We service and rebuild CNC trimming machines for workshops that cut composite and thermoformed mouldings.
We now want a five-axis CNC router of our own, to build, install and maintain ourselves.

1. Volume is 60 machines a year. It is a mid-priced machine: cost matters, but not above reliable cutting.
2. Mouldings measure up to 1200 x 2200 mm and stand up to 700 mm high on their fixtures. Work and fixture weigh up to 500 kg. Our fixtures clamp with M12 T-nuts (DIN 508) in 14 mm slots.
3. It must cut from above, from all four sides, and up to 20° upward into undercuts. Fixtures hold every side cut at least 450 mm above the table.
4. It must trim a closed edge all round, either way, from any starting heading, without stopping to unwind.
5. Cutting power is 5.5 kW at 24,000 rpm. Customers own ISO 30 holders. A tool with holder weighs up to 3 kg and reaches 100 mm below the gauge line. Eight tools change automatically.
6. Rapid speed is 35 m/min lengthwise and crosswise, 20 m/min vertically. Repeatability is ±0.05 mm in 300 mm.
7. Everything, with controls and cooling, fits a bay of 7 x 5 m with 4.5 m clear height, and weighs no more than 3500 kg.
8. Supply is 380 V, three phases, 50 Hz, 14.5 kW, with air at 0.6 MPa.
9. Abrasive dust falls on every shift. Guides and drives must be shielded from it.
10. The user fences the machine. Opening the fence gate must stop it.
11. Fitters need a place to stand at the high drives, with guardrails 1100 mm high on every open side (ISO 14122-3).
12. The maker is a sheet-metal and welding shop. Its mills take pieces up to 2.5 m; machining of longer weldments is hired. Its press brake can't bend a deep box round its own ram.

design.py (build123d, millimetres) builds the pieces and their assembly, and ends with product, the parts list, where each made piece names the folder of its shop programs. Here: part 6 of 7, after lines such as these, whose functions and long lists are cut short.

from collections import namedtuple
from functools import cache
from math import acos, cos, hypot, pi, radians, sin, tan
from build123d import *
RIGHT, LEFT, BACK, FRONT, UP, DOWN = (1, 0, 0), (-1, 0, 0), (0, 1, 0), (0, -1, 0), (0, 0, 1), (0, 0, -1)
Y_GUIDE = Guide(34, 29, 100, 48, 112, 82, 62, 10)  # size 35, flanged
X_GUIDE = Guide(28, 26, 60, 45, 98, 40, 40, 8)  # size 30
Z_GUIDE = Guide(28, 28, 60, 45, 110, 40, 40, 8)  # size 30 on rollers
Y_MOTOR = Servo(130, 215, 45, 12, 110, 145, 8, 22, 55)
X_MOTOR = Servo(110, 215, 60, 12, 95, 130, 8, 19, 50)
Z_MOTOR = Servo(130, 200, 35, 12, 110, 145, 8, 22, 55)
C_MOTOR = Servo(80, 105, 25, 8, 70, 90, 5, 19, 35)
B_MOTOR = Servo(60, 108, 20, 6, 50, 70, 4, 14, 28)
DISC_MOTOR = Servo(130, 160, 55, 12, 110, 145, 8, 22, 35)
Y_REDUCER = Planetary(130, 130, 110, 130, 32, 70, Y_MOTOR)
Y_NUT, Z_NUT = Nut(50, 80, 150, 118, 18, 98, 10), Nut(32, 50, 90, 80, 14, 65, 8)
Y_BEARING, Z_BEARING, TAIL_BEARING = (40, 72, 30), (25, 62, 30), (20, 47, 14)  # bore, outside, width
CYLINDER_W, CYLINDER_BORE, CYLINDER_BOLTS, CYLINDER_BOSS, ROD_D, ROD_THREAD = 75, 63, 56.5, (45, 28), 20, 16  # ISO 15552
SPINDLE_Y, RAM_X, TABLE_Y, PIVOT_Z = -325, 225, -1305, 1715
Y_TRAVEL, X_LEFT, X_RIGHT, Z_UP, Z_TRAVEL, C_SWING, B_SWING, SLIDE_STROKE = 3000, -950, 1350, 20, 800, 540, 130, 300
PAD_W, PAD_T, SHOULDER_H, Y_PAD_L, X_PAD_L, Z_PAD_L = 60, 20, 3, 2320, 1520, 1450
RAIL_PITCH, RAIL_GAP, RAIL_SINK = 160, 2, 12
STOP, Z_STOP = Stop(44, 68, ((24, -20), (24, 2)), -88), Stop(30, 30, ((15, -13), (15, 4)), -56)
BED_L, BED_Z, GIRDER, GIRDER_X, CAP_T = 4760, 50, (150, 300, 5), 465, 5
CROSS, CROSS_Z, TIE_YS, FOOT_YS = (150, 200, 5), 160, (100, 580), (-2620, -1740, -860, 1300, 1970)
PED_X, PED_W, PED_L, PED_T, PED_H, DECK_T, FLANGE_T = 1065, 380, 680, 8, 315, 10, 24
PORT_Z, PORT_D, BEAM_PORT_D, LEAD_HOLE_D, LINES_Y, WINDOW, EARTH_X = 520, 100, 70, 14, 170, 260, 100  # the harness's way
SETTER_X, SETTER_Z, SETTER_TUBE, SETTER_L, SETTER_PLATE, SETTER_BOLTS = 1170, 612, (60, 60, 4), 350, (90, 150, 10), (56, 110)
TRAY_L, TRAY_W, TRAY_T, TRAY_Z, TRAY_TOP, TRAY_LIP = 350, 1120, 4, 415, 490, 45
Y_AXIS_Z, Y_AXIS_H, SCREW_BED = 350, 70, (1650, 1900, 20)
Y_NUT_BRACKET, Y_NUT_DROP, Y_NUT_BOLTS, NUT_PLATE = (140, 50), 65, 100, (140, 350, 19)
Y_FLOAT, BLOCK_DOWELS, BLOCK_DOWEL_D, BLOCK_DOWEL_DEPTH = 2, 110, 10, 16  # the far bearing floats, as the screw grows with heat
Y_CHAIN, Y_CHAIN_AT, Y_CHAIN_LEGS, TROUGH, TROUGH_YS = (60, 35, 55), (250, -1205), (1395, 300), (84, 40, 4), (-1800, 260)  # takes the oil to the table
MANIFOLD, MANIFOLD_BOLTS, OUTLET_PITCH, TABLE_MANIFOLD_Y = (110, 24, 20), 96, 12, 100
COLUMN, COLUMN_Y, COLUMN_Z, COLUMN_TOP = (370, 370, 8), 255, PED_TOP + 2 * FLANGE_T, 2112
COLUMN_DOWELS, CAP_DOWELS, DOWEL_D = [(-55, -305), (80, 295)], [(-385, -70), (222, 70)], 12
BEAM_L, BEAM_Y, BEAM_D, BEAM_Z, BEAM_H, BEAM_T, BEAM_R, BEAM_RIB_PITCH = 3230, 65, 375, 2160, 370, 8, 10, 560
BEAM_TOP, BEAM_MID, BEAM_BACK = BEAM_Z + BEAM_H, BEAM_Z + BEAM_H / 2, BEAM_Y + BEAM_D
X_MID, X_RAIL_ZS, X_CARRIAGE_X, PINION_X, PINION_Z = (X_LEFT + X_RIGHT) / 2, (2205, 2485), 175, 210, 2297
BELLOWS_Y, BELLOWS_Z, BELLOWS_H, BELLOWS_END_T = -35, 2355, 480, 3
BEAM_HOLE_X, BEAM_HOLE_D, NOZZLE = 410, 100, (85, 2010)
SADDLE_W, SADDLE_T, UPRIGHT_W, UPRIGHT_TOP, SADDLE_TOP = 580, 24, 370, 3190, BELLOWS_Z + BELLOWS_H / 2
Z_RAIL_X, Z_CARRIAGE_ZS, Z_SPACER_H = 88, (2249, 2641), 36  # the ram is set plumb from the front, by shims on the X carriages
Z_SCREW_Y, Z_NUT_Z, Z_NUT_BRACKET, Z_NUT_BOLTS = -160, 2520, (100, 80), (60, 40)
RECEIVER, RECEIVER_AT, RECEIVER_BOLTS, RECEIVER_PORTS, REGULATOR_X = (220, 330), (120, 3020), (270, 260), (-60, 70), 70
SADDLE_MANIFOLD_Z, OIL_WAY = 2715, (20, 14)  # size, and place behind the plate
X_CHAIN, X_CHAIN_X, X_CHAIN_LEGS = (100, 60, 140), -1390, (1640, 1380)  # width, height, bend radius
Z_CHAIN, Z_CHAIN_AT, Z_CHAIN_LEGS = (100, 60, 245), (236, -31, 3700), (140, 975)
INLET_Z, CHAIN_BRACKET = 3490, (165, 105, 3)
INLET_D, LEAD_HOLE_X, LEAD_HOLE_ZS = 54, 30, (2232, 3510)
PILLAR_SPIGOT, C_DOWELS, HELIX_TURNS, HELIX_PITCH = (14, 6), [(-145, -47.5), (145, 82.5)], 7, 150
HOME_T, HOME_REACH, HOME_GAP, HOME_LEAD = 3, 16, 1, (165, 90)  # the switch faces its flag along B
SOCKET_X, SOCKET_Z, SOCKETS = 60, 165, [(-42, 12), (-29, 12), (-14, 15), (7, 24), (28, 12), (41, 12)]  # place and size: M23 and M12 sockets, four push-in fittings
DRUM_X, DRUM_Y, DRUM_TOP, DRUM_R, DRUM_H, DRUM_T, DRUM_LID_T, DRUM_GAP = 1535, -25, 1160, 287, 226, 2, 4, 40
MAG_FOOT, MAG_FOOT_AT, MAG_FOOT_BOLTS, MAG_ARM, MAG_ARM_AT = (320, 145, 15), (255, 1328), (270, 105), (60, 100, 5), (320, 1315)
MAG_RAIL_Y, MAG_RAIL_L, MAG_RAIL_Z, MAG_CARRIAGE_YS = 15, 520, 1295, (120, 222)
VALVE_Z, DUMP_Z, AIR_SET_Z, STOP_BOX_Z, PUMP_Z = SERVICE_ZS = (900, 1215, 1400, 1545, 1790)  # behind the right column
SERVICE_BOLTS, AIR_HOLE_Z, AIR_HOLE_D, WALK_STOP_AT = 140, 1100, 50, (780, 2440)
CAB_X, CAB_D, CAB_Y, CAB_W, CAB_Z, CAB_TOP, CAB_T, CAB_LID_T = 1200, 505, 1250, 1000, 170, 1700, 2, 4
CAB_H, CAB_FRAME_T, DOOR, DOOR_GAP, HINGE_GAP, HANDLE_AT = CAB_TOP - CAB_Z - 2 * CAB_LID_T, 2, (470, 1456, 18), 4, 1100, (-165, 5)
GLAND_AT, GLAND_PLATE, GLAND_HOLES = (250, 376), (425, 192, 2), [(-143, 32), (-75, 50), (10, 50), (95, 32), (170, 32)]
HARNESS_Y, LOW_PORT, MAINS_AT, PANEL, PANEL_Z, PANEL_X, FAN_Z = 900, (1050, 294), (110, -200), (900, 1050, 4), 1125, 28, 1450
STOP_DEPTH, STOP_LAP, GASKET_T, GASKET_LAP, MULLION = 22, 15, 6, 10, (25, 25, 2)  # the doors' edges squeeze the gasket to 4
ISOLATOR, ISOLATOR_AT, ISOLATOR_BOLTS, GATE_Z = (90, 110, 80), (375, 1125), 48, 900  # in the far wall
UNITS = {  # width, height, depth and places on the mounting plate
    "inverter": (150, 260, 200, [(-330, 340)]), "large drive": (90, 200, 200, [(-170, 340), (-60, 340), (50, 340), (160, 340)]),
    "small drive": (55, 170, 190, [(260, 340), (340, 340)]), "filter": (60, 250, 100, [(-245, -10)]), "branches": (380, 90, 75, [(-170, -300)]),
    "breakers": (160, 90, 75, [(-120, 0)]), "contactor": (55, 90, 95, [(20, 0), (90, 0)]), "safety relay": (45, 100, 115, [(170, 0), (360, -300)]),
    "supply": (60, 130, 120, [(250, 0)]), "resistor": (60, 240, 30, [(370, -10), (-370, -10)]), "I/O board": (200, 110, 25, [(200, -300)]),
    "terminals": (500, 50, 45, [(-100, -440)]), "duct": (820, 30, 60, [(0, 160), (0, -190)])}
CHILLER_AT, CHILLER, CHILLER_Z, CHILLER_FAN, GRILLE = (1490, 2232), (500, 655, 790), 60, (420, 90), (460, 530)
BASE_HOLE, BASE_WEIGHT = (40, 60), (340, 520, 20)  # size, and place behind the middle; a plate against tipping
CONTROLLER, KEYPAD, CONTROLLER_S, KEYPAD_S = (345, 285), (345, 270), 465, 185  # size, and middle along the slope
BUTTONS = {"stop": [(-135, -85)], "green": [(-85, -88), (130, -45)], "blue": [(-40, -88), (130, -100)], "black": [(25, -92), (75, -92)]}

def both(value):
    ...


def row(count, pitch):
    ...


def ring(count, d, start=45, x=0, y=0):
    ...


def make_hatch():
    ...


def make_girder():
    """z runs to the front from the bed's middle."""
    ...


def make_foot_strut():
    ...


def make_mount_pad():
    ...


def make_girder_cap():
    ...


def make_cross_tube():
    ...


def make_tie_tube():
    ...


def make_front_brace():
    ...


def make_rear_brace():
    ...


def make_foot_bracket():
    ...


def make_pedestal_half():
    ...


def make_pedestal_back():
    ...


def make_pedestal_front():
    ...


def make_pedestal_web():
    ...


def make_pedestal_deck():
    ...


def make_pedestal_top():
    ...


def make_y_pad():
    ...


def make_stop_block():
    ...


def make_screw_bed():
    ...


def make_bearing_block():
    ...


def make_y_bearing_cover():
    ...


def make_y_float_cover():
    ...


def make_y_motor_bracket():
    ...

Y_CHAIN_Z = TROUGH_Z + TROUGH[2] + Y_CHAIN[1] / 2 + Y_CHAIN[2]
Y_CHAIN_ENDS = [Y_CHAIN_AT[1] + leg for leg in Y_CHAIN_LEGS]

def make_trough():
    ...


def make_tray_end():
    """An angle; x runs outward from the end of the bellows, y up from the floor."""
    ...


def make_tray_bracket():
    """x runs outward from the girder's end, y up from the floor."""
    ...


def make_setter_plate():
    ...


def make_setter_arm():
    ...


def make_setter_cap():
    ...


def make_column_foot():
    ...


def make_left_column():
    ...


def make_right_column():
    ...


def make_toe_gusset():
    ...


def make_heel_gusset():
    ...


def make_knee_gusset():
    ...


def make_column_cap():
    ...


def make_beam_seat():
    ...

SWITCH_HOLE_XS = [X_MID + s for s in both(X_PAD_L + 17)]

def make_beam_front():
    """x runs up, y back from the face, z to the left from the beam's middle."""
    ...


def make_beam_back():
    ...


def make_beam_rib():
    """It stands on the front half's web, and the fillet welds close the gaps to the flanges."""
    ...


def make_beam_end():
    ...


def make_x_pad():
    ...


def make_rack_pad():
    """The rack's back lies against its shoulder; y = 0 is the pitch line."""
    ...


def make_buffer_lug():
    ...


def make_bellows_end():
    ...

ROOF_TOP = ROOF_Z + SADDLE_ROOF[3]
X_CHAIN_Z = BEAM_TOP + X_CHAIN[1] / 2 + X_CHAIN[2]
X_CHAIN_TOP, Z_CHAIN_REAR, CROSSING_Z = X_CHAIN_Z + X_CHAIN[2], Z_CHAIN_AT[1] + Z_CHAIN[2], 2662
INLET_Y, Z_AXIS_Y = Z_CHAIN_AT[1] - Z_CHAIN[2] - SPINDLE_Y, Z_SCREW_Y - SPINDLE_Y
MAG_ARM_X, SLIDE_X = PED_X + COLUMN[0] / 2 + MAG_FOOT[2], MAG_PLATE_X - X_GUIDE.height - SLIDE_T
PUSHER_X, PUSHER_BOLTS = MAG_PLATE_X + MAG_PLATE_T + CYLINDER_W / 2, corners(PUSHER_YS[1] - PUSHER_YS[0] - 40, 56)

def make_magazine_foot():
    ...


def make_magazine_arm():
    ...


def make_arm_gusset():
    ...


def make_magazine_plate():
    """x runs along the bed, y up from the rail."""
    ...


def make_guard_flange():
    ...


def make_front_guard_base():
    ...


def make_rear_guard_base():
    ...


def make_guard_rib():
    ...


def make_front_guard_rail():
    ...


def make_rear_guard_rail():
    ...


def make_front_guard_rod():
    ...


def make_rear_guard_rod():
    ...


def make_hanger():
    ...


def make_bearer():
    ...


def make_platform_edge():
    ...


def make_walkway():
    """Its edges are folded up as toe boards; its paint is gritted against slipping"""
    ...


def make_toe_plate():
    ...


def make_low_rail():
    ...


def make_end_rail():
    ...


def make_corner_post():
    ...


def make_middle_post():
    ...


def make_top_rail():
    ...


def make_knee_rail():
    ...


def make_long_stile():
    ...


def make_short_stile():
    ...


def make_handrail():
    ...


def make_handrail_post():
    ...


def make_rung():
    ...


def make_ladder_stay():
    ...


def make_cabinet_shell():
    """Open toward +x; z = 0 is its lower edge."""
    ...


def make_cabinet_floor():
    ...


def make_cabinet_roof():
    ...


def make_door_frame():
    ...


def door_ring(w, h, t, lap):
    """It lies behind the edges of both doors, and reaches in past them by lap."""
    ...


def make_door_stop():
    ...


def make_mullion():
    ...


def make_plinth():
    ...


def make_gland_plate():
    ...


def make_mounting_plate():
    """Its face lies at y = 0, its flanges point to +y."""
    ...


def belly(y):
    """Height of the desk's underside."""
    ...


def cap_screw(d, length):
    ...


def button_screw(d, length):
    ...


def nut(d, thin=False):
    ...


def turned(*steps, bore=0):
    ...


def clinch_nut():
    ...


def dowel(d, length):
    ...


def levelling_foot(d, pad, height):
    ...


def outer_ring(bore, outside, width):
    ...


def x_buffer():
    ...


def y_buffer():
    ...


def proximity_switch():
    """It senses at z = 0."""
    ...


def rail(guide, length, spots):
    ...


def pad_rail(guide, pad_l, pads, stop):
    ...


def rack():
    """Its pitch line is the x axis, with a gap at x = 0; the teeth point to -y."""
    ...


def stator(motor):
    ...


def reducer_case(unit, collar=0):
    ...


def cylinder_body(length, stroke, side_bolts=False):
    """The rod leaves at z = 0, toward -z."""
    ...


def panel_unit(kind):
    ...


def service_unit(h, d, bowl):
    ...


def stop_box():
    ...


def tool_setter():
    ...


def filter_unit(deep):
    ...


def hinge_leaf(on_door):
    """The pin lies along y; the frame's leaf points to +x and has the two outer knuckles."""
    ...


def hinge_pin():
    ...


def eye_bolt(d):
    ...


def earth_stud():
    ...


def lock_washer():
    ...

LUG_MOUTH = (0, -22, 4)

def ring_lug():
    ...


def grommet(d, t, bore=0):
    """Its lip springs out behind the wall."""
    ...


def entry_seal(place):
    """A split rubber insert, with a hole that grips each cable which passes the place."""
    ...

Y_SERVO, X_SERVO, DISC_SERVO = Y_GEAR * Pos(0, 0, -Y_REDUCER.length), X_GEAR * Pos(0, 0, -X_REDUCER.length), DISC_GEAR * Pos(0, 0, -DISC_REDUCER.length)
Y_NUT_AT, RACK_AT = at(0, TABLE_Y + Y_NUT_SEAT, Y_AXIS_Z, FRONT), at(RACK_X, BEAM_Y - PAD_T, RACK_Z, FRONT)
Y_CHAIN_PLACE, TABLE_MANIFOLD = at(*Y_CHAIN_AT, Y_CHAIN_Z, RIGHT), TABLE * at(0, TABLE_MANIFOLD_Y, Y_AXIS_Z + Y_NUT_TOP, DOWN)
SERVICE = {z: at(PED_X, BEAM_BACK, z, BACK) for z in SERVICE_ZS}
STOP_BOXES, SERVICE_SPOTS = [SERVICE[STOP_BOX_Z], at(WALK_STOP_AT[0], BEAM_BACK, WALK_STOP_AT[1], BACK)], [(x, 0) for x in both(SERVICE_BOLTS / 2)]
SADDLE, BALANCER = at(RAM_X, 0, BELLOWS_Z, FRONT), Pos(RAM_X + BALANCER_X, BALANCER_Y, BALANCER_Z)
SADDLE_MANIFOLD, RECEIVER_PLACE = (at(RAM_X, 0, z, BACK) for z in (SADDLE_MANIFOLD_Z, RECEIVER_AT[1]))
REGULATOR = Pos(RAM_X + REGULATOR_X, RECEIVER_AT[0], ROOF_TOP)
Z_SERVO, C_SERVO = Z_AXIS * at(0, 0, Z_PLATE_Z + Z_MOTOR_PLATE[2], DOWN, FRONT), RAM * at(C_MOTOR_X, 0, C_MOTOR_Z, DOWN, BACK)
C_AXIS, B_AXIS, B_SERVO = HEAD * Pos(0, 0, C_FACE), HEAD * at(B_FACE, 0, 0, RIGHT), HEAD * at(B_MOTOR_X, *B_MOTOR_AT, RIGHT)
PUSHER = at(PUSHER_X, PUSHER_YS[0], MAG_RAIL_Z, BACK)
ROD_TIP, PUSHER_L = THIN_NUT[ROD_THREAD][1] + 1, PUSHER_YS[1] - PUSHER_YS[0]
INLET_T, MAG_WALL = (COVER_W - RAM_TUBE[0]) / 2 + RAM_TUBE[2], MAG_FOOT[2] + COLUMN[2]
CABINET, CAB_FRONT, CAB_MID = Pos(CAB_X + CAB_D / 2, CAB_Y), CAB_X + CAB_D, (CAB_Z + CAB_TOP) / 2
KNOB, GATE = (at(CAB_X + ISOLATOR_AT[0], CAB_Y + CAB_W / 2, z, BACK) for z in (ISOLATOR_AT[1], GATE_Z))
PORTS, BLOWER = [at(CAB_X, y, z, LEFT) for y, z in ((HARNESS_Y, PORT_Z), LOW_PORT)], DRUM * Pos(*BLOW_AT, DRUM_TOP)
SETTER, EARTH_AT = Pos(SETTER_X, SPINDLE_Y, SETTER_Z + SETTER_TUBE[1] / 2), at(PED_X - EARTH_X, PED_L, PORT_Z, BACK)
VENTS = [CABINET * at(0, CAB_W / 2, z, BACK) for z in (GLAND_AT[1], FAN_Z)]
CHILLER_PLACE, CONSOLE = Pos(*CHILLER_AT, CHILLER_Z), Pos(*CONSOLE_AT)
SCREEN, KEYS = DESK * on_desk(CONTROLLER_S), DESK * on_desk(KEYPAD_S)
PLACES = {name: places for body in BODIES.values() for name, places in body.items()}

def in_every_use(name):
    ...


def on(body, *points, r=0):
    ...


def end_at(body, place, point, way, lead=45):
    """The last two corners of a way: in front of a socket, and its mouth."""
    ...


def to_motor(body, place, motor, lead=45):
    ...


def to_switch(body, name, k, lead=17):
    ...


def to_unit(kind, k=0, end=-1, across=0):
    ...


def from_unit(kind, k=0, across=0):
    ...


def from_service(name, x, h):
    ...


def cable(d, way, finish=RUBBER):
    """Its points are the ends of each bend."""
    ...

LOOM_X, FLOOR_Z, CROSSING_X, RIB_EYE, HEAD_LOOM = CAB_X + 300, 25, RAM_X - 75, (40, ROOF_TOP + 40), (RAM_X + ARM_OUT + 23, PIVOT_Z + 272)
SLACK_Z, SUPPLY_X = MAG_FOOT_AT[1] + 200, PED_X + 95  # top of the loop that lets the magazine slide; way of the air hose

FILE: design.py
Z_CHAIN_X, Z_CHAIN_FRONT, Z_CHAIN_TOP = RAM_X + Z_CHAIN_AT[0], SPINDLE_Y + INLET_Y, Z_CHAIN_AT[2] + Z_CHAIN[2]
HELIX_R = INLET_Y / cos(radians(30))
HELIX = [(RAM_X + x, SPINDLE_Y + y, INLET_Z - k * HELIX_PITCH / 6) for k, (x, y) in enumerate(ring(6, 2 * HELIX_R, 120) * HELIX_TURNS)]
HELIX_BENDS = [50, *[59.5] * (len(HELIX) - 2), 38]
TRUNK = {
    "drives": ("frame", (LOOM_X, HARNESS_Y, PORT_Z + 300), 0), "cabinet": ("frame", (LOOM_X, HARNESS_Y, PORT_Z), 70),
    "port": ("frame", (PED_X, HARNESS_Y, PORT_Z), 70), "pedestal": ("frame", (PED_X, LINES_Y, PORT_Z), 90),
    "beam": ("frame", (PED_X, LINES_Y, BEAM_MID), 90), "beam top": ("frame", (BEAM_HOLE_X, LINES_Y, BEAM_MID), 90),
    "X chain in": ("frame", (BEAM_HOLE_X, LINES_Y, X_CHAIN_Z - X_CHAIN[2]), 60),
    "X loop": ("frame", (X_CHAIN_X - X_CHAIN[2], LINES_Y, X_CHAIN_Z - X_CHAIN[2]), X_CHAIN[2]), "X loop top": ("saddle", (X_CHAIN_X - X_CHAIN[2], LINES_Y, X_CHAIN_TOP), X_CHAIN[2]),
    "saddle": ("saddle", (CROSSING_X, LINES_Y, X_CHAIN_TOP), 70), "roof": ("saddle", (CROSSING_X, Z_CHAIN_REAR, CROSSING_Z), 70),
    "Z chain in": ("saddle", (Z_CHAIN_X, Z_CHAIN_REAR, CROSSING_Z), 55),
    "Z loop": ("saddle", (Z_CHAIN_X, Z_CHAIN_REAR, Z_CHAIN_TOP), Z_CHAIN[2]), "Z loop front": ("ram", (Z_CHAIN_X, Z_CHAIN_FRONT, Z_CHAIN_TOP), Z_CHAIN[2]),
    "inlet": ("ram", (Z_CHAIN_X, Z_CHAIN_FRONT, INLET_Z), 55), **{f"helix {k + 1}": ("ram", point, r) for k, (point, r) in enumerate(zip(HELIX, HELIX_BENDS))},
    "twist": ("ram", (RAM_X, SPINDLE_Y, HELIX[-1][2] - HELIX_PITCH), 200), "head": ("head", (RAM_X, SPINDLE_Y, HEAD_LOOM[1]), 41),
    "shoulder": ("head", (RAM_X + 80, SPINDLE_Y + 55, HEAD_LOOM[1]), 60), "cover": ("head", (HEAD_LOOM[0], SPINDLE_Y + 45, HEAD_LOOM[1]), 38),
    "pivot": ("head", (HEAD_LOOM[0], SPINDLE_Y, PIVOT_Z), 36), "spindle": ("spindle", (RAM_X + SOCKET_X, SPINDLE_Y, PIVOT_Z), 0),
}
LANES = [(0, 0), *ring(6, 18.6, 0), *ring(10, 37, 0)[:9], (0, 13.4)]  # the first seven and the last go on into the head
SPREAD = {"drives": 1.7, "cabinet": 1.7, "port": 1.7, "twist": 1.25, "head": 1.25}  # the lanes part for the cabinet's seal and for the bush in the head


def trunk(lane, first, last):
    """The trunk's corners from first to last, moved sideways into a lane."""
    way, side, names = [(body, Vector(p), r) for body, p, r in TRUNK.values()], Vector(LANES[lane]), list(TRUNK)
    out = [(way[0][0], way[0][1] + side * SPREAD[names[0]], 0)]
    for (_, a, _), (body, p, r), (_, b, _), name in zip(way, way[1:], way[2:], names[1:]):
        old, new, shift = (p - a).normalized(), (b - p).normalized(), side * SPREAD.get(name, 1)
        inward, angle = shift.dot((new - old * new.dot(old)).normalized()), old.get_angle(new)
        out.append((body, p + shift - old * inward * tan(radians(angle / 2)), r - inward))
        side = side.rotate(Axis((0, 0, 0), old.cross(new)), angle)
    out.append((way[-1][0], way[-1][1] + side, 0))
    return out[names.index(first):names.index(last) + 1]


def to_spindle(lane, first, socket):
    """Through the bore of B, and up the mount's channel."""
    x, y = RAM_X + SOCKET_X, SPINDLE_Y + SOCKETS[socket][0]
    return trunk(lane, first, "spindle") + on("spindle", (x, y, PIVOT_Z + 90), (x, y, PIVOT_Z + SOCKET_Z - 12))


def crossings(place, reach):
    """Size and place of each cable that passes square through a wall, within reach of a place on it."""
    for line in CABLES:
        points = [(place.inverse() * Pos(*point)).position for _, point, _ in line["through"]]
        for a, b in zip(points, points[1:]):
            if a.Z * b.Z < 0 and max(hypot(a.X, a.Y), hypot(b.X, b.Y)) < reach:
                yield line["d"], (a.X, a.Y)


def out_of_column(k):
    """From behind the right column into its hollow."""
    x, z = (ring(11, 31, 0, PED_X, AIR_HOLE_Z) + [(PED_X, AIR_HOLE_Z)])[k]
    return on("frame", (x, BEAM_BACK + 60, z), (x, LINES_Y + 60, z))


def to_magazine(k):
    y, z = ring(6, 24, 0, MAG_FOOT_AT[0] - 20, MAG_FOOT_AT[1])[k]
    return on("frame", (PED_X + 80, y, z), (MAG_ARM_X + 60, y, z))


def low_port(k):
    """From the cabinet's lower port down to the floor."""
    y, z = ring(11, 66, 0, *LOW_PORT)[k]
    return on("frame", (LOOM_X, y, z), (CAB_X - 60 - 14 * k, y, z), (CAB_X - 60 - 14 * k, y, FLOOR_Z))


def y_switch_lead(k):
    tail, way = to_switch("frame", "Limit switch", k, 35), low_port(1 + k)
    (x, y, _), z = tail[0][1], Y_AXIS_Z - 55
    return from_unit("large drive", 0, 24 + 10 * k) + way + on("frame", (x, way[-1][1].Y, FLOOR_Z), (x, way[-1][1].Y, z), (x, y, z)) + tail


def x_switch_lead(k):
    tail = to_switch("frame", "Limit switch", 2 + k)
    x, z = SWITCH_HOLE_XS[1 - k], X_RAIL_ZS[1]
    way = trunk(12 + k, "drives", "beam")
    inside = on("frame", (x, way[-1][1].Y, way[-1][1].Z), (x, BEAM_Y + 50, z), (x, tail[0][1].Y, z), (x, *tuple(tail[0][1])[1:]))
    return from_unit("large drive", 1, 24 + 10 * k) + way[1:] + inside + tail


def z_switch_lead(k):
    tail = to_switch("ram", "Z limit switch", k)
    x, z = RAM_X + LEAD_HOLE_X, LEAD_HOLE_ZS[k]
    inside = on("ram", (x + 45, Z_CHAIN_FRONT + 15, INLET_Z), (x, Z_CHAIN_FRONT + (30, 15)[k], z), (x, Z_SCREW_Y + 35, z), (*tuple(tail[0][1])[:2], z))
    return from_unit("large drive", 2, 24 + 10 * k) + trunk(14 + k, "cabinet", "inlet") + inside + tail


def water_hose(k):
    port = end_at("frame", PLACES["Chiller port"][0], (both(5)[k], 0, 0), UP, 80 + 12 * k)[::-1]
    way = to_spindle(1 + k, "port", WATER_SOCKETS[k])
    return port + on("frame", (CAB_X - 40 - 12 * k, port[1][1].Y, way[0][1].Z)) + way


def pusher_line(outlet, hole, lane, port_z):
    """From the valve block, through the column, to the top of the magazine's cylinder."""
    port, way = end_at("frame", PUSHER, (0, CYLINDER_W / 2, port_z), BACK, 55), out_of_column(hole) + to_magazine(lane)
    return from_service("Valve block", outlet, 110) + way + on("frame", (PUSHER_X - 100, way[-1][1].Y, port[0][1].Z)) + port


def down_the_column(name, x, h, lane):
    """From the top of a service unit down to the floor behind the pedestal."""
    way, across, y = from_service(name, x, h), SUPPLY_X + 12 + 7 * lane, PED_L + 40
    return way + on("frame", (across, y, way[-1][1].Z), (across, y, 8), (across, HARNESS_Y - 7 * lane, 8))


def table_feed():
    """From the pump under the bed, and through the Y carrier to the table's manifold."""
    way, x, r = down_the_column("Oil pump", 20, 100, 2), Y_CHAIN_AT[0], Y_CHAIN[2]
    rise, bend, out, z = TROUGH_YS[1] + 70, Y_CHAIN_AT[1] - r, Y_CHAIN_ENDS[1] + 25, TRAY_Z + 20
    inlet = end_at("table", TABLE_MANIFOLD, (0, MANIFOLD[1] / 2, MANIFOLD[2] / 2), BACK, 30)
    return (way + on("frame", (x, way[-1][1].Y, 8), (x, rise, 8), (x, rise, Y_CHAIN_Z - r)) + on("frame", (x, bend, Y_CHAIN_Z - r), r=r) + on("table", (x, bend, Y_CHAIN_Z + r), r=r)
            + on("table", (x, out, Y_CHAIN_Z + r), (x, out, z), (x, inlet[0][1].Y, z)) + inlet)


def table_outlet(x):
    return end_at("table", TABLE_MANIFOLD, (x, -MANIFOLD[1] / 2, MANIFOLD[2] / 2), FRONT, 70 - abs(x))[::-1]


def carriage_port(body, place, guide, end):
    return end_at(body, place, (end * guide.length / 2, 0, guide.height - 5), (end, 0, 0), 35)


def y_carriage_oil(outlet, place):
    way, port = table_outlet(outlet), carriage_port("table", place, Y_GUIDE, 1)
    (_, y, z), end = way[-1][1], port[0][1]
    x = (GIRDER_X - 70) * outlet / abs(outlet) - outlet / 2
    return way + on("table", (x, y, z), (x, end.Y, z), (x, end.Y, end.Z)) + port


def y_nut_oil():
    way, port, x = table_outlet(0), end_at("table", Y_NUT_AT, (0, Y_NUT.flange / 2, Y_NUT.flange_t / 2), BACK, 40), NUT_PLATE[0] / 2 + 25
    return way + on("table", (x, way[-1][1].Y, port[0][1].Z), (x, *tuple(port[0][1])[1:])) + port


def saddle_outlet(x, end):
    """Lines from the top go through the saddle's window to its front; those from below through the roof."""
    way = end_at("saddle", SADDLE_MANIFOLD, (-x, end * MANIFOLD[1] / 2, MANIFOLD[2] / 2), (0, end, 0), 68 if end > 0 else 30)[::-1]
    _, y, z = way[-1][1]
    return way + on("saddle", (RAM_X + x, -SADDLE_T - 18, z) if end > 0 else (RAM_X + x / 2, y, ROOF_TOP + 25))


def x_carriage_oil(place):
    side, upper = (1 if place.position.X > RAM_X else -1), place.position.Z > BELLOWS_Z
    way, port = saddle_outlet(side * (upper + 0.5) * OUTLET_PITCH, -1), carriage_port("saddle", place, X_GUIDE, side)
    return way + on("saddle", (*tuple(way[-1][1])[:2], port[0][1].Z)) + port


def z_carriage_oil(place):
    side, upper = (1 if place.position.X > RAM_X else -1), place.position.Z > BELLOWS_Z
    way, port = saddle_outlet(side * (2 - upper) * OUTLET_PITCH, 1), carriage_port("saddle", place, Z_GUIDE, 1)
    (_, y, z), x = way[-1][1], RAM_X + side * (Z_RAIL_X + Z_GUIDE.width / 2 + 20)
    if upper:
        return way + on("saddle", (*tuple(port[0][1])[:2], z)) + port[1:]
    return way + on("saddle", (x, y, z), (x, *tuple(port[0][1])[1:])) + port


def z_nut_oil():
    way, port = saddle_outlet(0, 1), end_at("saddle", PLACES["Z ball nut"][0], (0, 33, Z_NUT.flange_t), UP, 30)
    return way + on("saddle", (*tuple(way[-1][1])[:2], port[0][1].Z)) + port


def to_isolator(y):
    return end_at("frame", KNOB, (0, y, -CAB_T - ISOLATOR[2]), DOWN, 60)


def earth_wire(across, body, lug):
    end = end_at(body, lug, LUG_MOUTH, FRONT, 100)
    return cable(6, from_unit("terminals", 0, across) + on("frame", (LOOM_X, *tuple(end[0][1])[1:])) + end, EARTH)


def to_chiller(port, y):
    way = low_port(port)
    return way + on("frame", (way[-1][1].X, CHILLER_AT[1] + y, 10)) + end_at("frame", CHILLER_PLACE, (0, y, 0), DOWN, 50)


def to_console(port, x):
    """Along the floor under the bed, and up the stand to the controller."""
    hole = CONSOLE_HOLE + Vector(x, 0)
    way = on("frame", (GIRDER_X + x, LOW_PORT[0] - 100, FLOOR_Z), (GIRDER_X + x, FOOT_YS[1] - 60 + x, 8), (hole.X, hole.Y, 8), (hole.X, hole.Y, belly(BASE_HOLE[1]) + 10), r=50)
    return low_port(port) + way + end_at("frame", SCREEN, (x, 0, -55), DOWN, 15)[1:]


def under_desk(point, shift):
    return end_at("frame", KEYS * Pos(shift, 0), point, DOWN, 70 + point[2])


def button_leads(x, y, to, channels=1):
    """Feed and return of each channel, from a button's contact block to the back of a panel."""
    return [cable(3, under_desk((x, y, -29), shift)[::-1] + under_desk(to, shift), SIGNAL) for shift in row(2 * channels, 5)]


def jumper(d, source, load, k=0):
    return cable(d, from_unit(source, 0, 0) + to_unit(load, k, 1))


WATER_SOCKETS, AIR_SOCKETS = (0, 5), (4, 1)
SIGNAL, AIR, WATER, EARTH = "grey rubber", "blue plastic", "clear", "green rubber"
X_SOCKET, C_SOCKET, Z_SOCKET = to_motor("saddle", X_SERVO, X_MOTOR), to_motor("ram", C_SERVO, C_MOTOR, 28), to_motor("ram", Z_SERVO, Z_MOTOR, 60)
Y_SOCKET, B_SOCKET, DISC_SOCKET = to_motor("frame", Y_SERVO, Y_MOTOR, 60), to_motor("head", B_SERVO, B_MOTOR, 32), to_motor("slide", DISC_SERVO, DISC_MOTOR, 40)
BALANCER_PORT, BLOW_PORT = end_at("saddle", BALANCER, (-CYLINDER_W / 2, 0, 35), LEFT, 75), end_at("slide", BLOWER, (0, 13, 20), BACK, 25)
MAINS, HOME_TAIL = (CABINET * Pos(*MAINS_AT)).position, to_switch("head", "Home switch", 0, 25)
CONSOLE_HOLE, CONTROLLER_EDGE = (CONSOLE * Pos(0, BASE_HOLE[1])).position, CONTROLLER_S - KEYPAD_S - 100
DRIVE_CHAIN = [("I/O board", 0), *[(kind, k) for kind in ("small drive", "large drive", "inverter") for k in reversed(range(len(UNITS[kind][3])))]]

# Rails
#   380 V, three phases, 32 A: mains gland, terminal strip, isolator, filter, breakers, two contactors in series, then a branch breaker each
#     for the inverter (25 A), the large drives (16 A) and the small drives (6 A).
#   24 V, 10 A: power supply, for the controller, I/O board, safety relays, brakes, valves, oil pump and cabinet fan.
#   230 V, 3 A: breakers, terminal strip, for the chiller.
#   Earth, 6 mm2: terminal strip, to a stud each on the cabinet and its doors, and to a screw on the pedestal. The console has 24 V only.
# Loads; each motor's hybrid cable carries its phases, earth, encoder and brake
#   Spindle, 12 A: inverter, 4 x 2.5 mm2, which brakes into resistor 1. Its thermistor and clamp sensors: I/O board, sensor cable.
#   Y motor, 8.4 A, 25 A peak: large drive 1, 4 x 2.5 mm2, which brakes into resistor 2. X motor, 4.2 A: large drive 2, 4 x 1.5 mm2.
#   Z motor and brake, 5 A: large drive 3, 4 x 1.5 mm2. Disc motor, 3.5 A: large drive 4, 4 x 1.5 mm2.
#   The DC links of the four large drives are joined, 2 x 2.5 mm2, so that X, the sinking ram and the disc brake into resistor 2 as well.
#   C motor, 2.3 A: small drive 1. B motor and brake, 1.4 A: small drive 2; both 4 x 0.75 mm2, rated for torsion.
#   Six limit switches: the limit inputs of their own drives, which brake at peak current.
#   Home switch, tool setter, reed switches, valves, air set, oil pump and the chiller's flow switch: I/O board.
#   Other buttons and selectors: keypad, which is linked to the controller.
#   Bus: controller, I/O board, then from drive to drive and to the inverter, in a cable that also carries their 24 V and the safe stop pair.
# Stop, category 1 (IEC 60204-1). Three stop buttons (console, right column, walkway) go to safety relay 1, the gate socket to relay 2; two channels each, in series.
#   At once: drives and inverter brake under power, the valves lose their 24 V, and the dump valve vents the valve block, so that the rod lock grips the magazine.
#   After 0.5 s the drives cut their torque, the brakes of Z and B close, and the dynamic brakes short the other motors, as they do if the mains fails.
#   After 4 s, when the spindle stands, both contactors drop.
# Air, 0.6 MPa: supply hose, air set, dump valve, valve block; from there to the tool release, the spindle's air seal, both ends of the magazine's cylinder, its
#   rod lock, the blow pipe and the coupling on the column. The balancer is fed ahead of the dump valve, through the regulator and its check valve, and breathes
#   into the receiver: with 0.55 MPa at the top it lifts 1540 N, and 1950 N at the bottom, of the ram's 2500 N.
# Water: chiller, spindle and back. The spindle's lines come through the bore of B and plug in beside its release cylinder
# Oil: a manifold on the saddle and one on the table meter it to each carriage and nut; the rack is greased by hand.
# The head's lines are rated for torsion. They hang in the ram as a helix of seven turns, 2.8 m between the Z carrier's end link and the bush in the head,
#   which winds and unwinds by one and a half turns with C.
CABLES = [
    cable(20, on("frame", (MAINS.X, CAB_Y + CAB_W / 2 - 100, 12), (MAINS.X, MAINS.Y, 12), (MAINS.X, MAINS.Y, PORT_Z - 60), r=65) + to_unit("terminals", across=-100)),
    cable(12, from_unit("terminals", 0, -140) + to_isolator(-40)), cable(12, to_isolator(40)[::-1] + to_unit("filter", 0, 1)),
    jumper(12, "filter", "breakers"), jumper(12, "breakers", "contactor"), jumper(12, "contactor", "contactor", 1), cable(12, from_unit("contactor", 1) + to_unit("branches", 0, 1)),
    *[cable(10, from_unit("branches", 0, across) + to_unit(*load, 1)) for across, load in zip(row(7, 54), DRIVE_CHAIN[:0:-1])],
    cable(8, from_unit("large drive", 0, -30) + to_unit("resistor", 1, 1)), jumper(6, "supply", "safety relay", 1),
    *[cable(8, to_unit("large drive", k, 1, 25)[::-1] + to_unit("large drive", k + 1, 1, -25)) for k in range(3)],  # DC link
    cable(6, from_unit("safety relay", 1, 10) + to_unit("safety relay", 0, 1, 10)), cable(6, from_unit("safety relay", 0, -10) + to_unit("I/O board", 0, 1, -20)),
    cable(6, from_unit("safety relay", 1) + end_at("frame", GATE, (0, 0, -14), DOWN), SIGNAL),
    *[cable(6, from_unit("safety relay", 0, 8 + 7 * k) + low_port(9 + k) + down_the_column(name, -45, h, k)[::-1], SIGNAL) for k, (name, h) in enumerate((("Stop box", 70), ("Dump valve", 60)))],
    cable(6, from_service("Stop box", 30, 70) + on("frame", (PED_X - 110, BEAM_BACK + 30, STOP_BOX_Z + 65), (PED_X - 110, BEAM_BACK + 30, WALK_STOP_AT[1] + 65))
          + end_at("frame", STOP_BOXES[1], (0, 35, 30), BACK, 30), SIGNAL),
    jumper(8, "breakers", "supply"), jumper(8, "breakers", "terminals"), jumper(8, "inverter", "resistor"), jumper(6, "supply", "I/O board"),
    jumper(6, "supply", "safety relay"), jumper(6, "safety relay", "contactor"), jumper(6, "safety relay", "contactor", 1), jumper(6, "safety relay", "small drive", 1),
    *[cable(5, from_unit(*source, -12) + to_unit(*load, -1, 12), SIGNAL) for source, load in zip(DRIVE_CHAIN, DRIVE_CHAIN[1:])],
    cable(6, from_unit("supply", 0, 15) + end_at("frame", VENTS[0], (0, 0, -55), DOWN, 120)),
    cable(6, from_unit("terminals", 0, -200) + low_port(5)[:2] + end_at("frame", PLACES["Earth lug"][0], LUG_MOUTH, FRONT, 50), EARTH),
    earth_wire(240, "frame", PLACES["Earth lug"][1]), earth_wire(-230, "left door", PLACES["Door earth lug"][0]), earth_wire(225, "right door", PLACES["Door earth lug"][1]),
    cable(9, from_unit("terminals", 0, 200) + to_chiller(4, 0)), cable(5, from_unit("I/O board", 0, 40) + to_chiller(8, 40), SIGNAL),
    cable(10, from_unit("inverter", 0, 60) + to_spindle(0, "cabinet", 3)),
    cable(7, from_unit("I/O board", 0, 90) + to_spindle(5, "cabinet", 2), SIGNAL),
    *[cable(8, water_hose(k), WATER) for k in range(2)],
    *[cable(6, from_service("Valve block", -14 + 12 * k, 110) + out_of_column(k) + on("frame", (PED_X, LINES_Y, AIR_HOLE_Z + 300)) + to_spindle(3 + k, "beam", AIR_SOCKETS[k]), AIR) for k in range(2)],
    cable(8, from_unit("small drive", 1) + trunk(6, "cabinet", "head") + on("head", (RAM_X + 20, SPINDLE_Y + 60, B_SOCKET[0][1].Z - 10)) + B_SOCKET),
    cable(8, from_unit("small drive") + trunk(7, "cabinet", "inlet") + on("ram", (C_SOCKET[0][1].X, Z_CHAIN_FRONT, INLET_Z)) + C_SOCKET),
    cable(10, from_unit("large drive", 2) + trunk(8, "cabinet", "inlet") + on("ram", (RAM_X + 70, Z_CHAIN_FRONT, INLET_Z), (RAM_X, Z_SOCKET[0][1].Y, INLET_Z)) + Z_SOCKET),
    cable(10, from_unit("large drive", 1) + trunk(9, "cabinet", "saddle") + on(
        "saddle", (CROSSING_X, *RIB_EYE), (RAM_X + PINION_X + 15, *RIB_EYE), (RAM_X + PINION_X, -60, RIB_EYE[1]), (RAM_X + PINION_X, -60, X_SOCKET[0][1].Z)) + X_SOCKET),
    cable(8, from_service("Air set", -20, 90) + on("frame", (PED_X + 130, BEAM_BACK + 75, AIR_SET_Z + 75), (PED_X + 130, BEAM_BACK + 75, AIR_HOLE_Z))
          + out_of_column(2) + on("frame", (PED_X, LINES_Y, AIR_HOLE_Z + 300)) + trunk(10, "beam", "saddle") + end_at("saddle", REGULATOR, (-55, 0, 30), LEFT, 90), AIR),
    cable(8, end_at("saddle", REGULATOR, (0, 0, 60), UP)[1:] + end_at("saddle", RECEIVER_PLACE, (-RECEIVER_PORTS[1], -RECEIVER[0] / 2 - 8, RECEIVER_AT[0]), FRONT), AIR),
    cable(16, end_at("saddle", RECEIVER_PLACE, (-RECEIVER_PORTS[0], 0, 2), DOWN, 52)[::-1] + on("saddle", (BALANCER_PORT[0][1].X, -50, RECEIVER_AT[1])) + BALANCER_PORT, AIR),
    cable(4, from_service("Oil pump", 45, 100) + on("frame", (PED_X + 115, BEAM_BACK + 60, PUMP_Z + 80), (PED_X + 115, BEAM_BACK + 60, AIR_HOLE_Z))
          + out_of_column(5) + on("frame", (PED_X, LINES_Y, AIR_HOLE_Z + 300)) + trunk(11, "beam", "saddle")
          + on("saddle", (CROSSING_X, 70, SADDLE_MANIFOLD_Z)) + end_at("saddle", SADDLE_MANIFOLD, (0, 0, MANIFOLD[2]), UP, 50), WATER),
    *[cable(4, way, WATER) for way in (*map(x_carriage_oil, PLACES["X carriage"]), *map(z_carriage_oil, PLACES["Z carriage"]), z_nut_oil(), table_feed(), y_nut_oil(),
                                       *map(y_carriage_oil, [x for x in row(7, OUTLET_PITCH) if x], PLACES["Y carriage"]))],
    cable(4, from_unit("I/O board", 0, 80) + trunk(16, "cabinet", "head") + on(
        "head", (RAM_X + 145, SPINDLE_Y + 35, PIVOT_Z + 250), (RAM_X + 145, SPINDLE_Y + 35, PIVOT_Z + 120), (RAM_X + HOME_LEAD[0], SPINDLE_Y - 55, PIVOT_Z + HOME_LEAD[1]),
        (RAM_X + HOME_LEAD[0], HOME_TAIL[0][1].Y, PIVOT_Z + HOME_LEAD[1])) + HOME_TAIL, SIGNAL),
    *[cable(4, lead(k), SIGNAL) for lead in (y_switch_lead, x_switch_lead, z_switch_lead) for k in range(2)],
    cable(12, from_unit("large drive") + low_port(0) + on("frame", (Y_SOCKET[0][1].X, LOW_PORT[0], FLOOR_Z), (Y_SOCKET[0][1].X, LOW_PORT[0], Y_AXIS_Z)) + Y_SOCKET),
    cable(10, from_unit("large drive", 3) + trunk(11, "cabinet", "pedestal") + to_magazine(1)
          + on("frame", (DRUM_X - 130, MAG_FOOT_AT[0] - 40, SLACK_Z), r=60) + on("slide", (DISC_SOCKET[0][1].X, DRUM_Y + 225, SLACK_Z), (*tuple(DISC_SOCKET[0][1])[:2], SLACK_Z), r=60) + DISC_SOCKET),
    cable(6, from_service("Valve block", -28, 110) + out_of_column(11) + to_magazine(5) + on("frame", (DRUM_X - 130, MAG_FOOT_AT[0] - 60, SLACK_Z), r=60)
          + on("slide", (DRUM_X - 85, DRUM_Y + 60, SLACK_Z), (DRUM_X - 85, *tuple(BLOW_PORT[0][1])[1:]), r=40) + BLOW_PORT, AIR),
    cable(6, pusher_line(10, 3, 0, 250), AIR), cable(6, pusher_line(22, 4, 2, PUSHER_L - 30), AIR), cable(6, pusher_line(31, 9, 3, 120), AIR),
    cable(4, pusher_line(45, 10, 4, 430), SIGNAL),
    cable(12, on("frame", (SUPPLY_X, CHILLER_AT[1] + 400, 7), (SUPPLY_X, PED_L + 40, 7), (SUPPLY_X, PED_L + 40, AIR_SET_Z))
          + end_at("frame", PLACES["Air set"][0], (-55, 0, 58), LEFT, 40), AIR),
    cable(8, from_service("Valve block", -36, 110) + out_of_column(8) + on("frame", (PED_X + NOZZLE[0], LINES_Y, AIR_HOLE_Z + 400))
          + end_at("frame", PLACES["Air coupling"][0], (0, 0, -8), DOWN, 60), AIR),
    cable(8, from_service("Air set", -40, 90) + on("frame", (PED_X + 100, BEAM_BACK + 30, AIR_SET_Z + 75)) + end_at("frame", SERVICE[DUMP_Z], (-55, 0, 30), LEFT), AIR),
    cable(8, end_at("frame", SERVICE[DUMP_Z], (55, 0, 30), RIGHT)[::-1] + end_at("frame", SERVICE[VALVE_Z], (55, 0, 30), RIGHT), AIR),
    cable(7, from_unit("I/O board", 0, 70) + trunk(10, "cabinet", "pedestal") + out_of_column(6)[::-1] + from_service("Valve block", 40, 110)[::-1], SIGNAL),
    cable(4, from_unit("I/O board", 0, 60) + trunk(3, "cabinet", "port") + on("frame", (PED_X, PED_L - 100, PORT_Z), (SETTER_X, 100, SETTER_Z), (SETTER_X, SPINDLE_Y, SETTER_Z))
          + on("frame", SETTER.position), SIGNAL),
    *button_leads(*BUTTONS["stop"][0], (BUTTONS["stop"][0][0], CONTROLLER_EDGE, -55), 2),
    *[lead for (x, y), to in zip(sorted(BUTTONS["green"] + BUTTONS["blue"] + BUTTONS["black"]), row(6, 50)) for lead in button_leads(x, y, (to, 0, -25))],
    *[cable(4, under_desk((0, 90, -25), shift)[::-1] + under_desk((0, CONTROLLER_EDGE, -55), shift), SIGNAL) for shift in both(60)],  # keypad: supply, and link
    cable(4, from_service("Air set", 40, 90) + on("frame", (PED_X - 120, BEAM_BACK + 45, AIR_SET_Z + 75), (PED_X - 120, BEAM_BACK + 45, VALVE_Z + 85))
          + from_service("Valve block", 50, 110)[::-1], SIGNAL),
    cable(5, from_unit("I/O board", 0, 50) + trunk(4, "cabinet", "pedestal") + out_of_column(7)[::-1]
          + on("frame", (PED_X + 135, BEAM_BACK + 30, AIR_HOLE_Z), (PED_X + 135, BEAM_BACK + 30, PUMP_Z + 80)) + from_service("Oil pump", -45, 100)[::-1], SIGNAL),
    cable(10, from_unit("safety relay") + to_console(3, 0), SIGNAL), cable(8, from_unit("supply", 0, -15) + to_console(6, -10)),
    cable(8, from_unit("I/O board", 0, 30) + to_console(7, 10), SIGNAL),
]


if __name__ == "__main__":
    assembly = Compound(children=[
        *[place * make_girder() for place in PLACES["Girder"]],  # Girder
        *[place * make_girder_cap() for place in PLACES["Girder cap"]],  # Girder cap
        *[place * make_foot_strut() for place in PLACES["Foot strut"]],  # Foot strut
        *[place * make_cross_tube() for place in PLACES["Cross tube"]],  # Cross tube
        *[place * make_tie_tube() for place in PLACES["Tie tube"]],  # Tie tube
        *[place * make_front_brace() for place in PLACES["Front brace"]],  # Front brace
        *[place * make_rear_brace() for place in PLACES["Rear brace"]],  # Rear brace
        *[place * make_pedestal_half() for place in PLACES["Pedestal half"]],  # Pedestal half
        *[place * make_pedestal_front() for place in PLACES["Pedestal front"]],  # Pedestal front
        *[place * make_pedestal_back() for place in PLACES["Pedestal back"]],  # Pedestal back
        *[place * make_pedestal_web() for place in PLACES["Pedestal web"]],  # Pedestal web
        *[place * make_pedestal_deck() for place in PLACES["Pedestal deck"]],  # Pedestal deck
        *[place * make_pedestal_top() for place in PLACES["Pedestal top"]],  # Pedestal top

        *[place * make_foot_bracket() for place in PLACES["Foot bracket"]],  # Foot bracket
        *[place * levelling_foot(20, 90, 100) for place in PLACES["Levelling foot"]],  # Levelling foot
        *[place * nut(20) for place in in_every_use("Foot nut")],  # Foot nut
        *[place * make_mount_pad() for place in PLACES["Mount pad"]],  # Mount pad
        *[place * make_tray_bracket() for place in PLACES["Tray bracket"]],  # Tray bracket
        *[place * make_tray_end() for place in PLACES["Tray end"]],  # Tray end
        *[place * make_setter_plate() for place in PLACES["Setter plate"]],  # Setter plate
        *[place * make_setter_arm() for place in PLACES["Setter arm"]],  # Setter arm
        *[place * make_setter_cap() for place in PLACES["Setter cap"]],  # Setter cap
        *[place * cap_screw(8, 20) for place in PLACES["Setter screw"]],  # Setter screw
        *[place * tool_setter() for place in PLACES["Tool setter"]],  # Tool setter
        *[place * button_screw(4, 10) for place in in_every_use("Sensor screw")],  # Sensor screw
        *[place * make_y_pad() for place in PLACES["Y pad"]],  # Y pad
        *[place * pad_rail(Y_GUIDE, Y_PAD_L, 2, STOP) for place in PLACES["Y rail"]],  # Y rail
        *[place * cap_screw(8, 30) for place in in_every_use("Rail screw")],  # Rail screw
        *[place * make_stop_block() for place in PLACES["Stop block"]],  # Stop block
        *[place * cap_screw(10, 35) for place in in_every_use("Stop screw")],  # Stop screw
        *[place * x_buffer() for place in PLACES["Buffer"]],  # Buffer
        *[place * proximity_switch() for place in in_every_use("Limit switch")],  # Limit switch
        *[place * nut(8, True) for place in in_every_use("Switch nut")],  # Switch nut
        *[place * make_screw_bed() for place in PLACES["Screw bed"]],  # Screw bed
        *[place * dowel(BLOCK_DOWEL_D, 30) for place in in_every_use("Block dowel")],  # Block dowel
        *[place * make_bearing_block() for place in PLACES["Bearing block"]],  # Bearing block
        *[place * cap_screw(12, 80) for place in in_every_use("Block bolt")],  # Block bolt
        *[place * y_buffer() for place in PLACES["Y buffer"]],  # Y buffer
        *[place * outer_ring(*Y_BEARING) for place in PLACES["Y outer ring"]],  # Y outer ring
        *[place * make_y_bearing_cover() for place in PLACES["Y bearing cover"]],  # Y bearing cover
        *[place * make_y_float_cover() for place in PLACES["Y float cover"]],  # Y float cover
        *[place * cap_screw(6, 25) for place in PLACES["Y cover screw"]],  # Y cover screw
        *[place * make_y_motor_bracket() for place in PLACES["Y motor bracket"]],  # Y motor bracket
        *[place * reducer_case(Y_REDUCER) for place in PLACES["Y reducer"]],  # Y reducer
        *[place * cap_screw(8, 45) for place in PLACES["Y reducer screw"]],  # Y reducer screw
        *[place * stator(Y_MOTOR) for place in PLACES["Y stator"]],  # Y stator
        *[place * cap_screw(8, 25) for place in in_every_use("Motor screw")],  # Motor screw
        *[place * make_trough() for place in PLACES["Trough"]],  # Trough
        *[place * button_screw(5, 8) for place in in_every_use("Y chain screw")],  # Y chain screw
        *[place * make_column_foot() for place in PLACES["Column foot"]],  # Column foot
        *[place * make_left_column() for place in PLACES["Left column"]],  # Left column
        *[place * make_right_column() for place in PLACES["Right column"]],  # Right column
        *[place * make_toe_gusset() for place in PLACES["Toe gusset"]],  # Toe gusset
        *[place * make_heel_gusset() for place in PLACES["Heel gusset"]],  # Heel gusset
        *[place * make_knee_gusset() for place in PLACES["Knee gusset"]],  # Knee gusset
        *[place * make_column_cap() for place in PLACES["Column cap"]],  # Column cap
        *[place * dowel(DOWEL_D, 40) for place in in_every_use("Column dowel")],  # Column dowel
        *[place * cap_screw(16, 45) for place in in_every_use("Column bolt")],  # Column bolt
        *[place * make_beam_seat() for place in PLACES["Beam seat"]],  # Beam seat
        *[place * make_beam_front() for place in PLACES["Beam front"]],  # Beam front
        *[place * make_beam_back() for place in PLACES["Beam back"]],  # Beam back
        *[place * make_beam_rib() for place in PLACES["Beam rib"]],  # Beam rib
        *[place * make_beam_end() for place in PLACES["Beam end"]],  # Beam end
        *[place * make_x_pad() for place in PLACES["X pad"]],  # X pad
        *[place * make_rack_pad() for place in PLACES["Rack pad"]],  # Rack pad
        *[place * make_buffer_lug() for place in PLACES["Buffer lug"]],  # Buffer lug
        *[place * pad_rail(X_GUIDE, X_PAD_L, 2, STOP) for place in PLACES["X rail"]],  # X rail
        *[place * rack() for place in PLACES["Rack"]],  # Rack
        *[place * cap_screw(6, 30) for place in PLACES["Rack screw"]],  # Rack screw
        *[place * make_bellows_end() for place in PLACES["Bellows end"]],  # Bellows end
        *[place * eye_bolt(16) for place in PLACES["Beam eye"]],  # Beam eye
        *[place * nut(16) for place in PLACES["Beam eye nut"]],  # Beam eye nut
        *[place * make_hatch() for place in PLACES["Hatch"]],  # Hatch
        *[place * grommet(BEAM_PORT_D, BEAM_T, BEAM_PORT_D - 10) for place in PLACES["Beam inlet grommet"]],  # Beam inlet grommet
        *[place * grommet(BEAM_HOLE_D, BEAM_T, BEAM_HOLE_D - 10) for place in PLACES["Beam outlet grommet"]],  # Beam outlet grommet
        *[place * grommet(LEAD_HOLE_D, BEAM_T, 7) for place in PLACES["Beam lead grommet"]],  # Beam lead grommet
        *[place * grommet(AIR_HOLE_D, COLUMN[2], AIR_HOLE_D - 8) for place in PLACES["Column grommet"]],  # Column grommet
        *[place * turned((12, -8), (12, 0), (28, 0), (28, 30), (22, 42)) for place in PLACES["Air coupling"]],  # Air coupling
        *[place * service_unit(110, 70, 0) for place in PLACES["Valve block"]],  # Valve block
        *[place * service_unit(60, 70, 0) for place in PLACES["Dump valve"]],  # Dump valve
        *[place * service_unit(90, 70, 90) for place in PLACES["Air set"]],  # Air set
        *[place * service_unit(100, 90, 110) for place in PLACES["Oil pump"]],  # Oil pump
        *[place * stop_box() for place in PLACES["Stop box"]],  # Stop box
        *[place * cap_screw(6, 12) for place in in_every_use("Service screw")],  # Service screw
        *[place * make_magazine_foot() for place in PLACES["Magazine foot"]],  # Magazine foot
        *[place * cap_screw(8, 25) for place in PLACES["Magazine bolt"]],  # Magazine bolt
        *[place * grommet(AIR_HOLE_D, MAG_WALL, AIR_HOLE_D - 8) for place in PLACES["Magazine grommet"]],  # Magazine grommet
        *[place * make_magazine_arm() for place in PLACES["Magazine arm"]],  # Magazine arm
        *[place * make_arm_gusset() for place in PLACES["Arm gusset"]],  # Arm gusset
        *[place * make_magazine_plate() for place in PLACES["Magazine plate"]],  # Magazine plate
        *[place * rail(X_GUIDE, MAG_RAIL_L, tuple(row(4, RAIL_PITCH))) for place in PLACES["Magazine rail"]],  # Magazine rail
        *[place * cylinder_body(PUSHER_L, SLIDE_STROKE, True) for place in PLACES["Pusher"]],  # Pusher
        *[place * cap_screw(6, 90) for place in PLACES["Pusher screw"]],  # Pusher screw
        *[place * make_front_guard_base() for place in PLACES["Front guard base"]],  # Front guard base
        *[place * make_rear_guard_base() for place in PLACES["Rear guard base"]],  # Rear guard base
        *[place * make_guard_rib() for place in PLACES["Guard rib"]],  # Guard rib
        *[place * make_front_guard_rail() for place in PLACES["Front guard rail"]],  # Front guard rail
        *[place * make_rear_guard_rail() for place in PLACES["Rear guard rail"]],  # Rear guard rail
        *[place * make_front_guard_rod() for place in PLACES["Front guard rod"]],  # Front guard rod
        *[place * make_rear_guard_rod() for place in PLACES["Rear guard rod"]],  # Rear guard rod
        *[place * make_guard_flange() for place in PLACES["Guard flange"]],  # Guard flange
        *[place * cap_screw(8, 18) for place in in_every_use("Guard screw")],  # Guard screw
        *[place * make_hanger() for place in PLACES["Hanger"]],  # Hanger
        *[place * make_bearer() for place in PLACES["Bearer"]],  # Bearer
        *[place * make_platform_edge() for place in PLACES["Platform edge"]],  # Platform edge
        *[place * make_walkway() for place in PLACES["Walkway"]],  # Walkway
        *[place * make_toe_plate() for place in PLACES["Toe plate"]],  # Toe plate
        *[place * make_corner_post() for place in PLACES["Corner post"]],  # Corner post
        *[place * make_middle_post() for place in PLACES["Middle post"]],  # Middle post
        *[place * make_top_rail() for place in PLACES["Top rail"]],  # Top rail
        *[place * make_knee_rail() for place in PLACES["Knee rail"]],  # Knee rail
        *[place * make_low_rail() for place in PLACES["Low rail"]],  # Low rail
        *[place * make_end_rail() for place in PLACES["End rail"]],  # End rail
        *[place * make_long_stile() for place in PLACES["Long stile"]],  # Long stile
        *[place * make_short_stile() for place in PLACES["Short stile"]],  # Short stile
        *[place * make_handrail() for place in PLACES["Handrail"]],  # Handrail
        *[place * make_handrail_post() for place in PLACES["Handrail post"]],  # Handrail post
        *[place * make_rung() for place in PLACES["Rung"]],  # Rung
        *[place * make_ladder_stay() for place in PLACES["Ladder stay"]],  # Ladder stay
        *[place * cap_screw(8, 16) for place in PLACES["Stay screw"]],  # Stay screw
        *[place * make_plinth() for place in PLACES["Plinth"]],  # Plinth
        *[place * levelling_foot(12, 60, 85) for place in PLACES["Cabinet foot"]],  # Cabinet foot
        *[place * nut(12) for place in in_every_use("Cabinet foot nut")],  # Cabinet foot nut
        *[place * make_cabinet_floor() for place in PLACES["Cabinet floor"]],  # Cabinet floor
        *[place * make_cabinet_shell() for place in PLACES["Cabinet shell"]],  # Cabinet shell
        *[place * make_mounting_plate() for place in PLACES["Mounting plate"]],  # Mounting plate
        *[place * make_door_frame() for place in PLACES["Door frame"]],  # Door frame
        *[place * make_cabinet_roof() for place in PLACES["Cabinet roof"]],  # Cabinet roof
        *[place * eye_bolt(12) for place in PLACES["Lifting eye"]],  # Lifting eye
        *[place * make_door_stop() for place in PLACES["Door stop"]],  # Door stop
        *[place * make_mullion() for place in PLACES["Mullion"]],  # Mullion
        *[place * door_ring(2 * DOOR[0] + DOOR_GAP + 2 * GASKET_LAP, DOOR[1] + 2 * GASKET_LAP, GASKET_T, GASKET_LAP) for place in PLACES["Door gasket"]],  # Door gasket
        *[place * hinge_leaf(False) for place in PLACES["Hinge leaf"]],  # Hinge leaf
        *[place * hinge_pin() for place in PLACES["Hinge pin"]],  # Hinge pin
        *[place * make_gland_plate() for place in PLACES["Gland plate"]],  # Gland plate
        *[place * button_screw(5, 12) for place in PLACES["Gland plate screw"]],  # Gland plate screw
        *[place * nut(5) for place in PLACES["Gland plate nut"]],  # Gland plate nut
        *[place * grommet(32, GLAND_PLATE[2]) for place in PLACES["Small grommet"]],  # Small grommet
        *[place * grommet(50, GLAND_PLATE[2]) for place in PLACES["Large grommet"]],  # Large grommet
        *[place * turned((32, -12), (32, 0), (40, 0), (40, 22), (30, 34), bore=20) for place in PLACES["Mains gland"]],  # Mains gland
        *[place * nut(32, True) for place in PLACES["Gland nut"]],  # Gland nut
        *[place * entry_seal(place) for place in PLACES["Port grommet"]],  # Port grommet
        *[place * entry_seal(place) for place in PLACES["Low port grommet"]],  # Low port grommet
        *[place * grommet(PORT_D, PED_T, PORT_D - 10) for place in PLACES["Pedestal grommet"]],  # Pedestal grommet
        *[place * earth_stud() for place in in_every_use("Earth stud")],  # Earth stud
        *[place * lock_washer() for place in in_every_use("Earth lock washer")],  # Earth lock washer
        *[place * ring_lug() for place in in_every_use("Earth lug")],  # Earth lug
        *[place * nut(6) for place in in_every_use("Earth nut")],  # Earth nut
        *[place * cap_screw(6, 12) for place in PLACES["Earth screw"]],  # Earth screw
        *[place * filter_unit(55) for place in PLACES["Cabinet fan"]],  # Cabinet fan
        *[place * filter_unit(0) for place in PLACES["Outlet filter"]],  # Outlet filter
        *[place * clinch_nut() for place in in_every_use("Clinch nut")],  # Clinch nut
        *[place * panel_unit("inverter") for place in PLACES["Inverter"]],  # Inverter
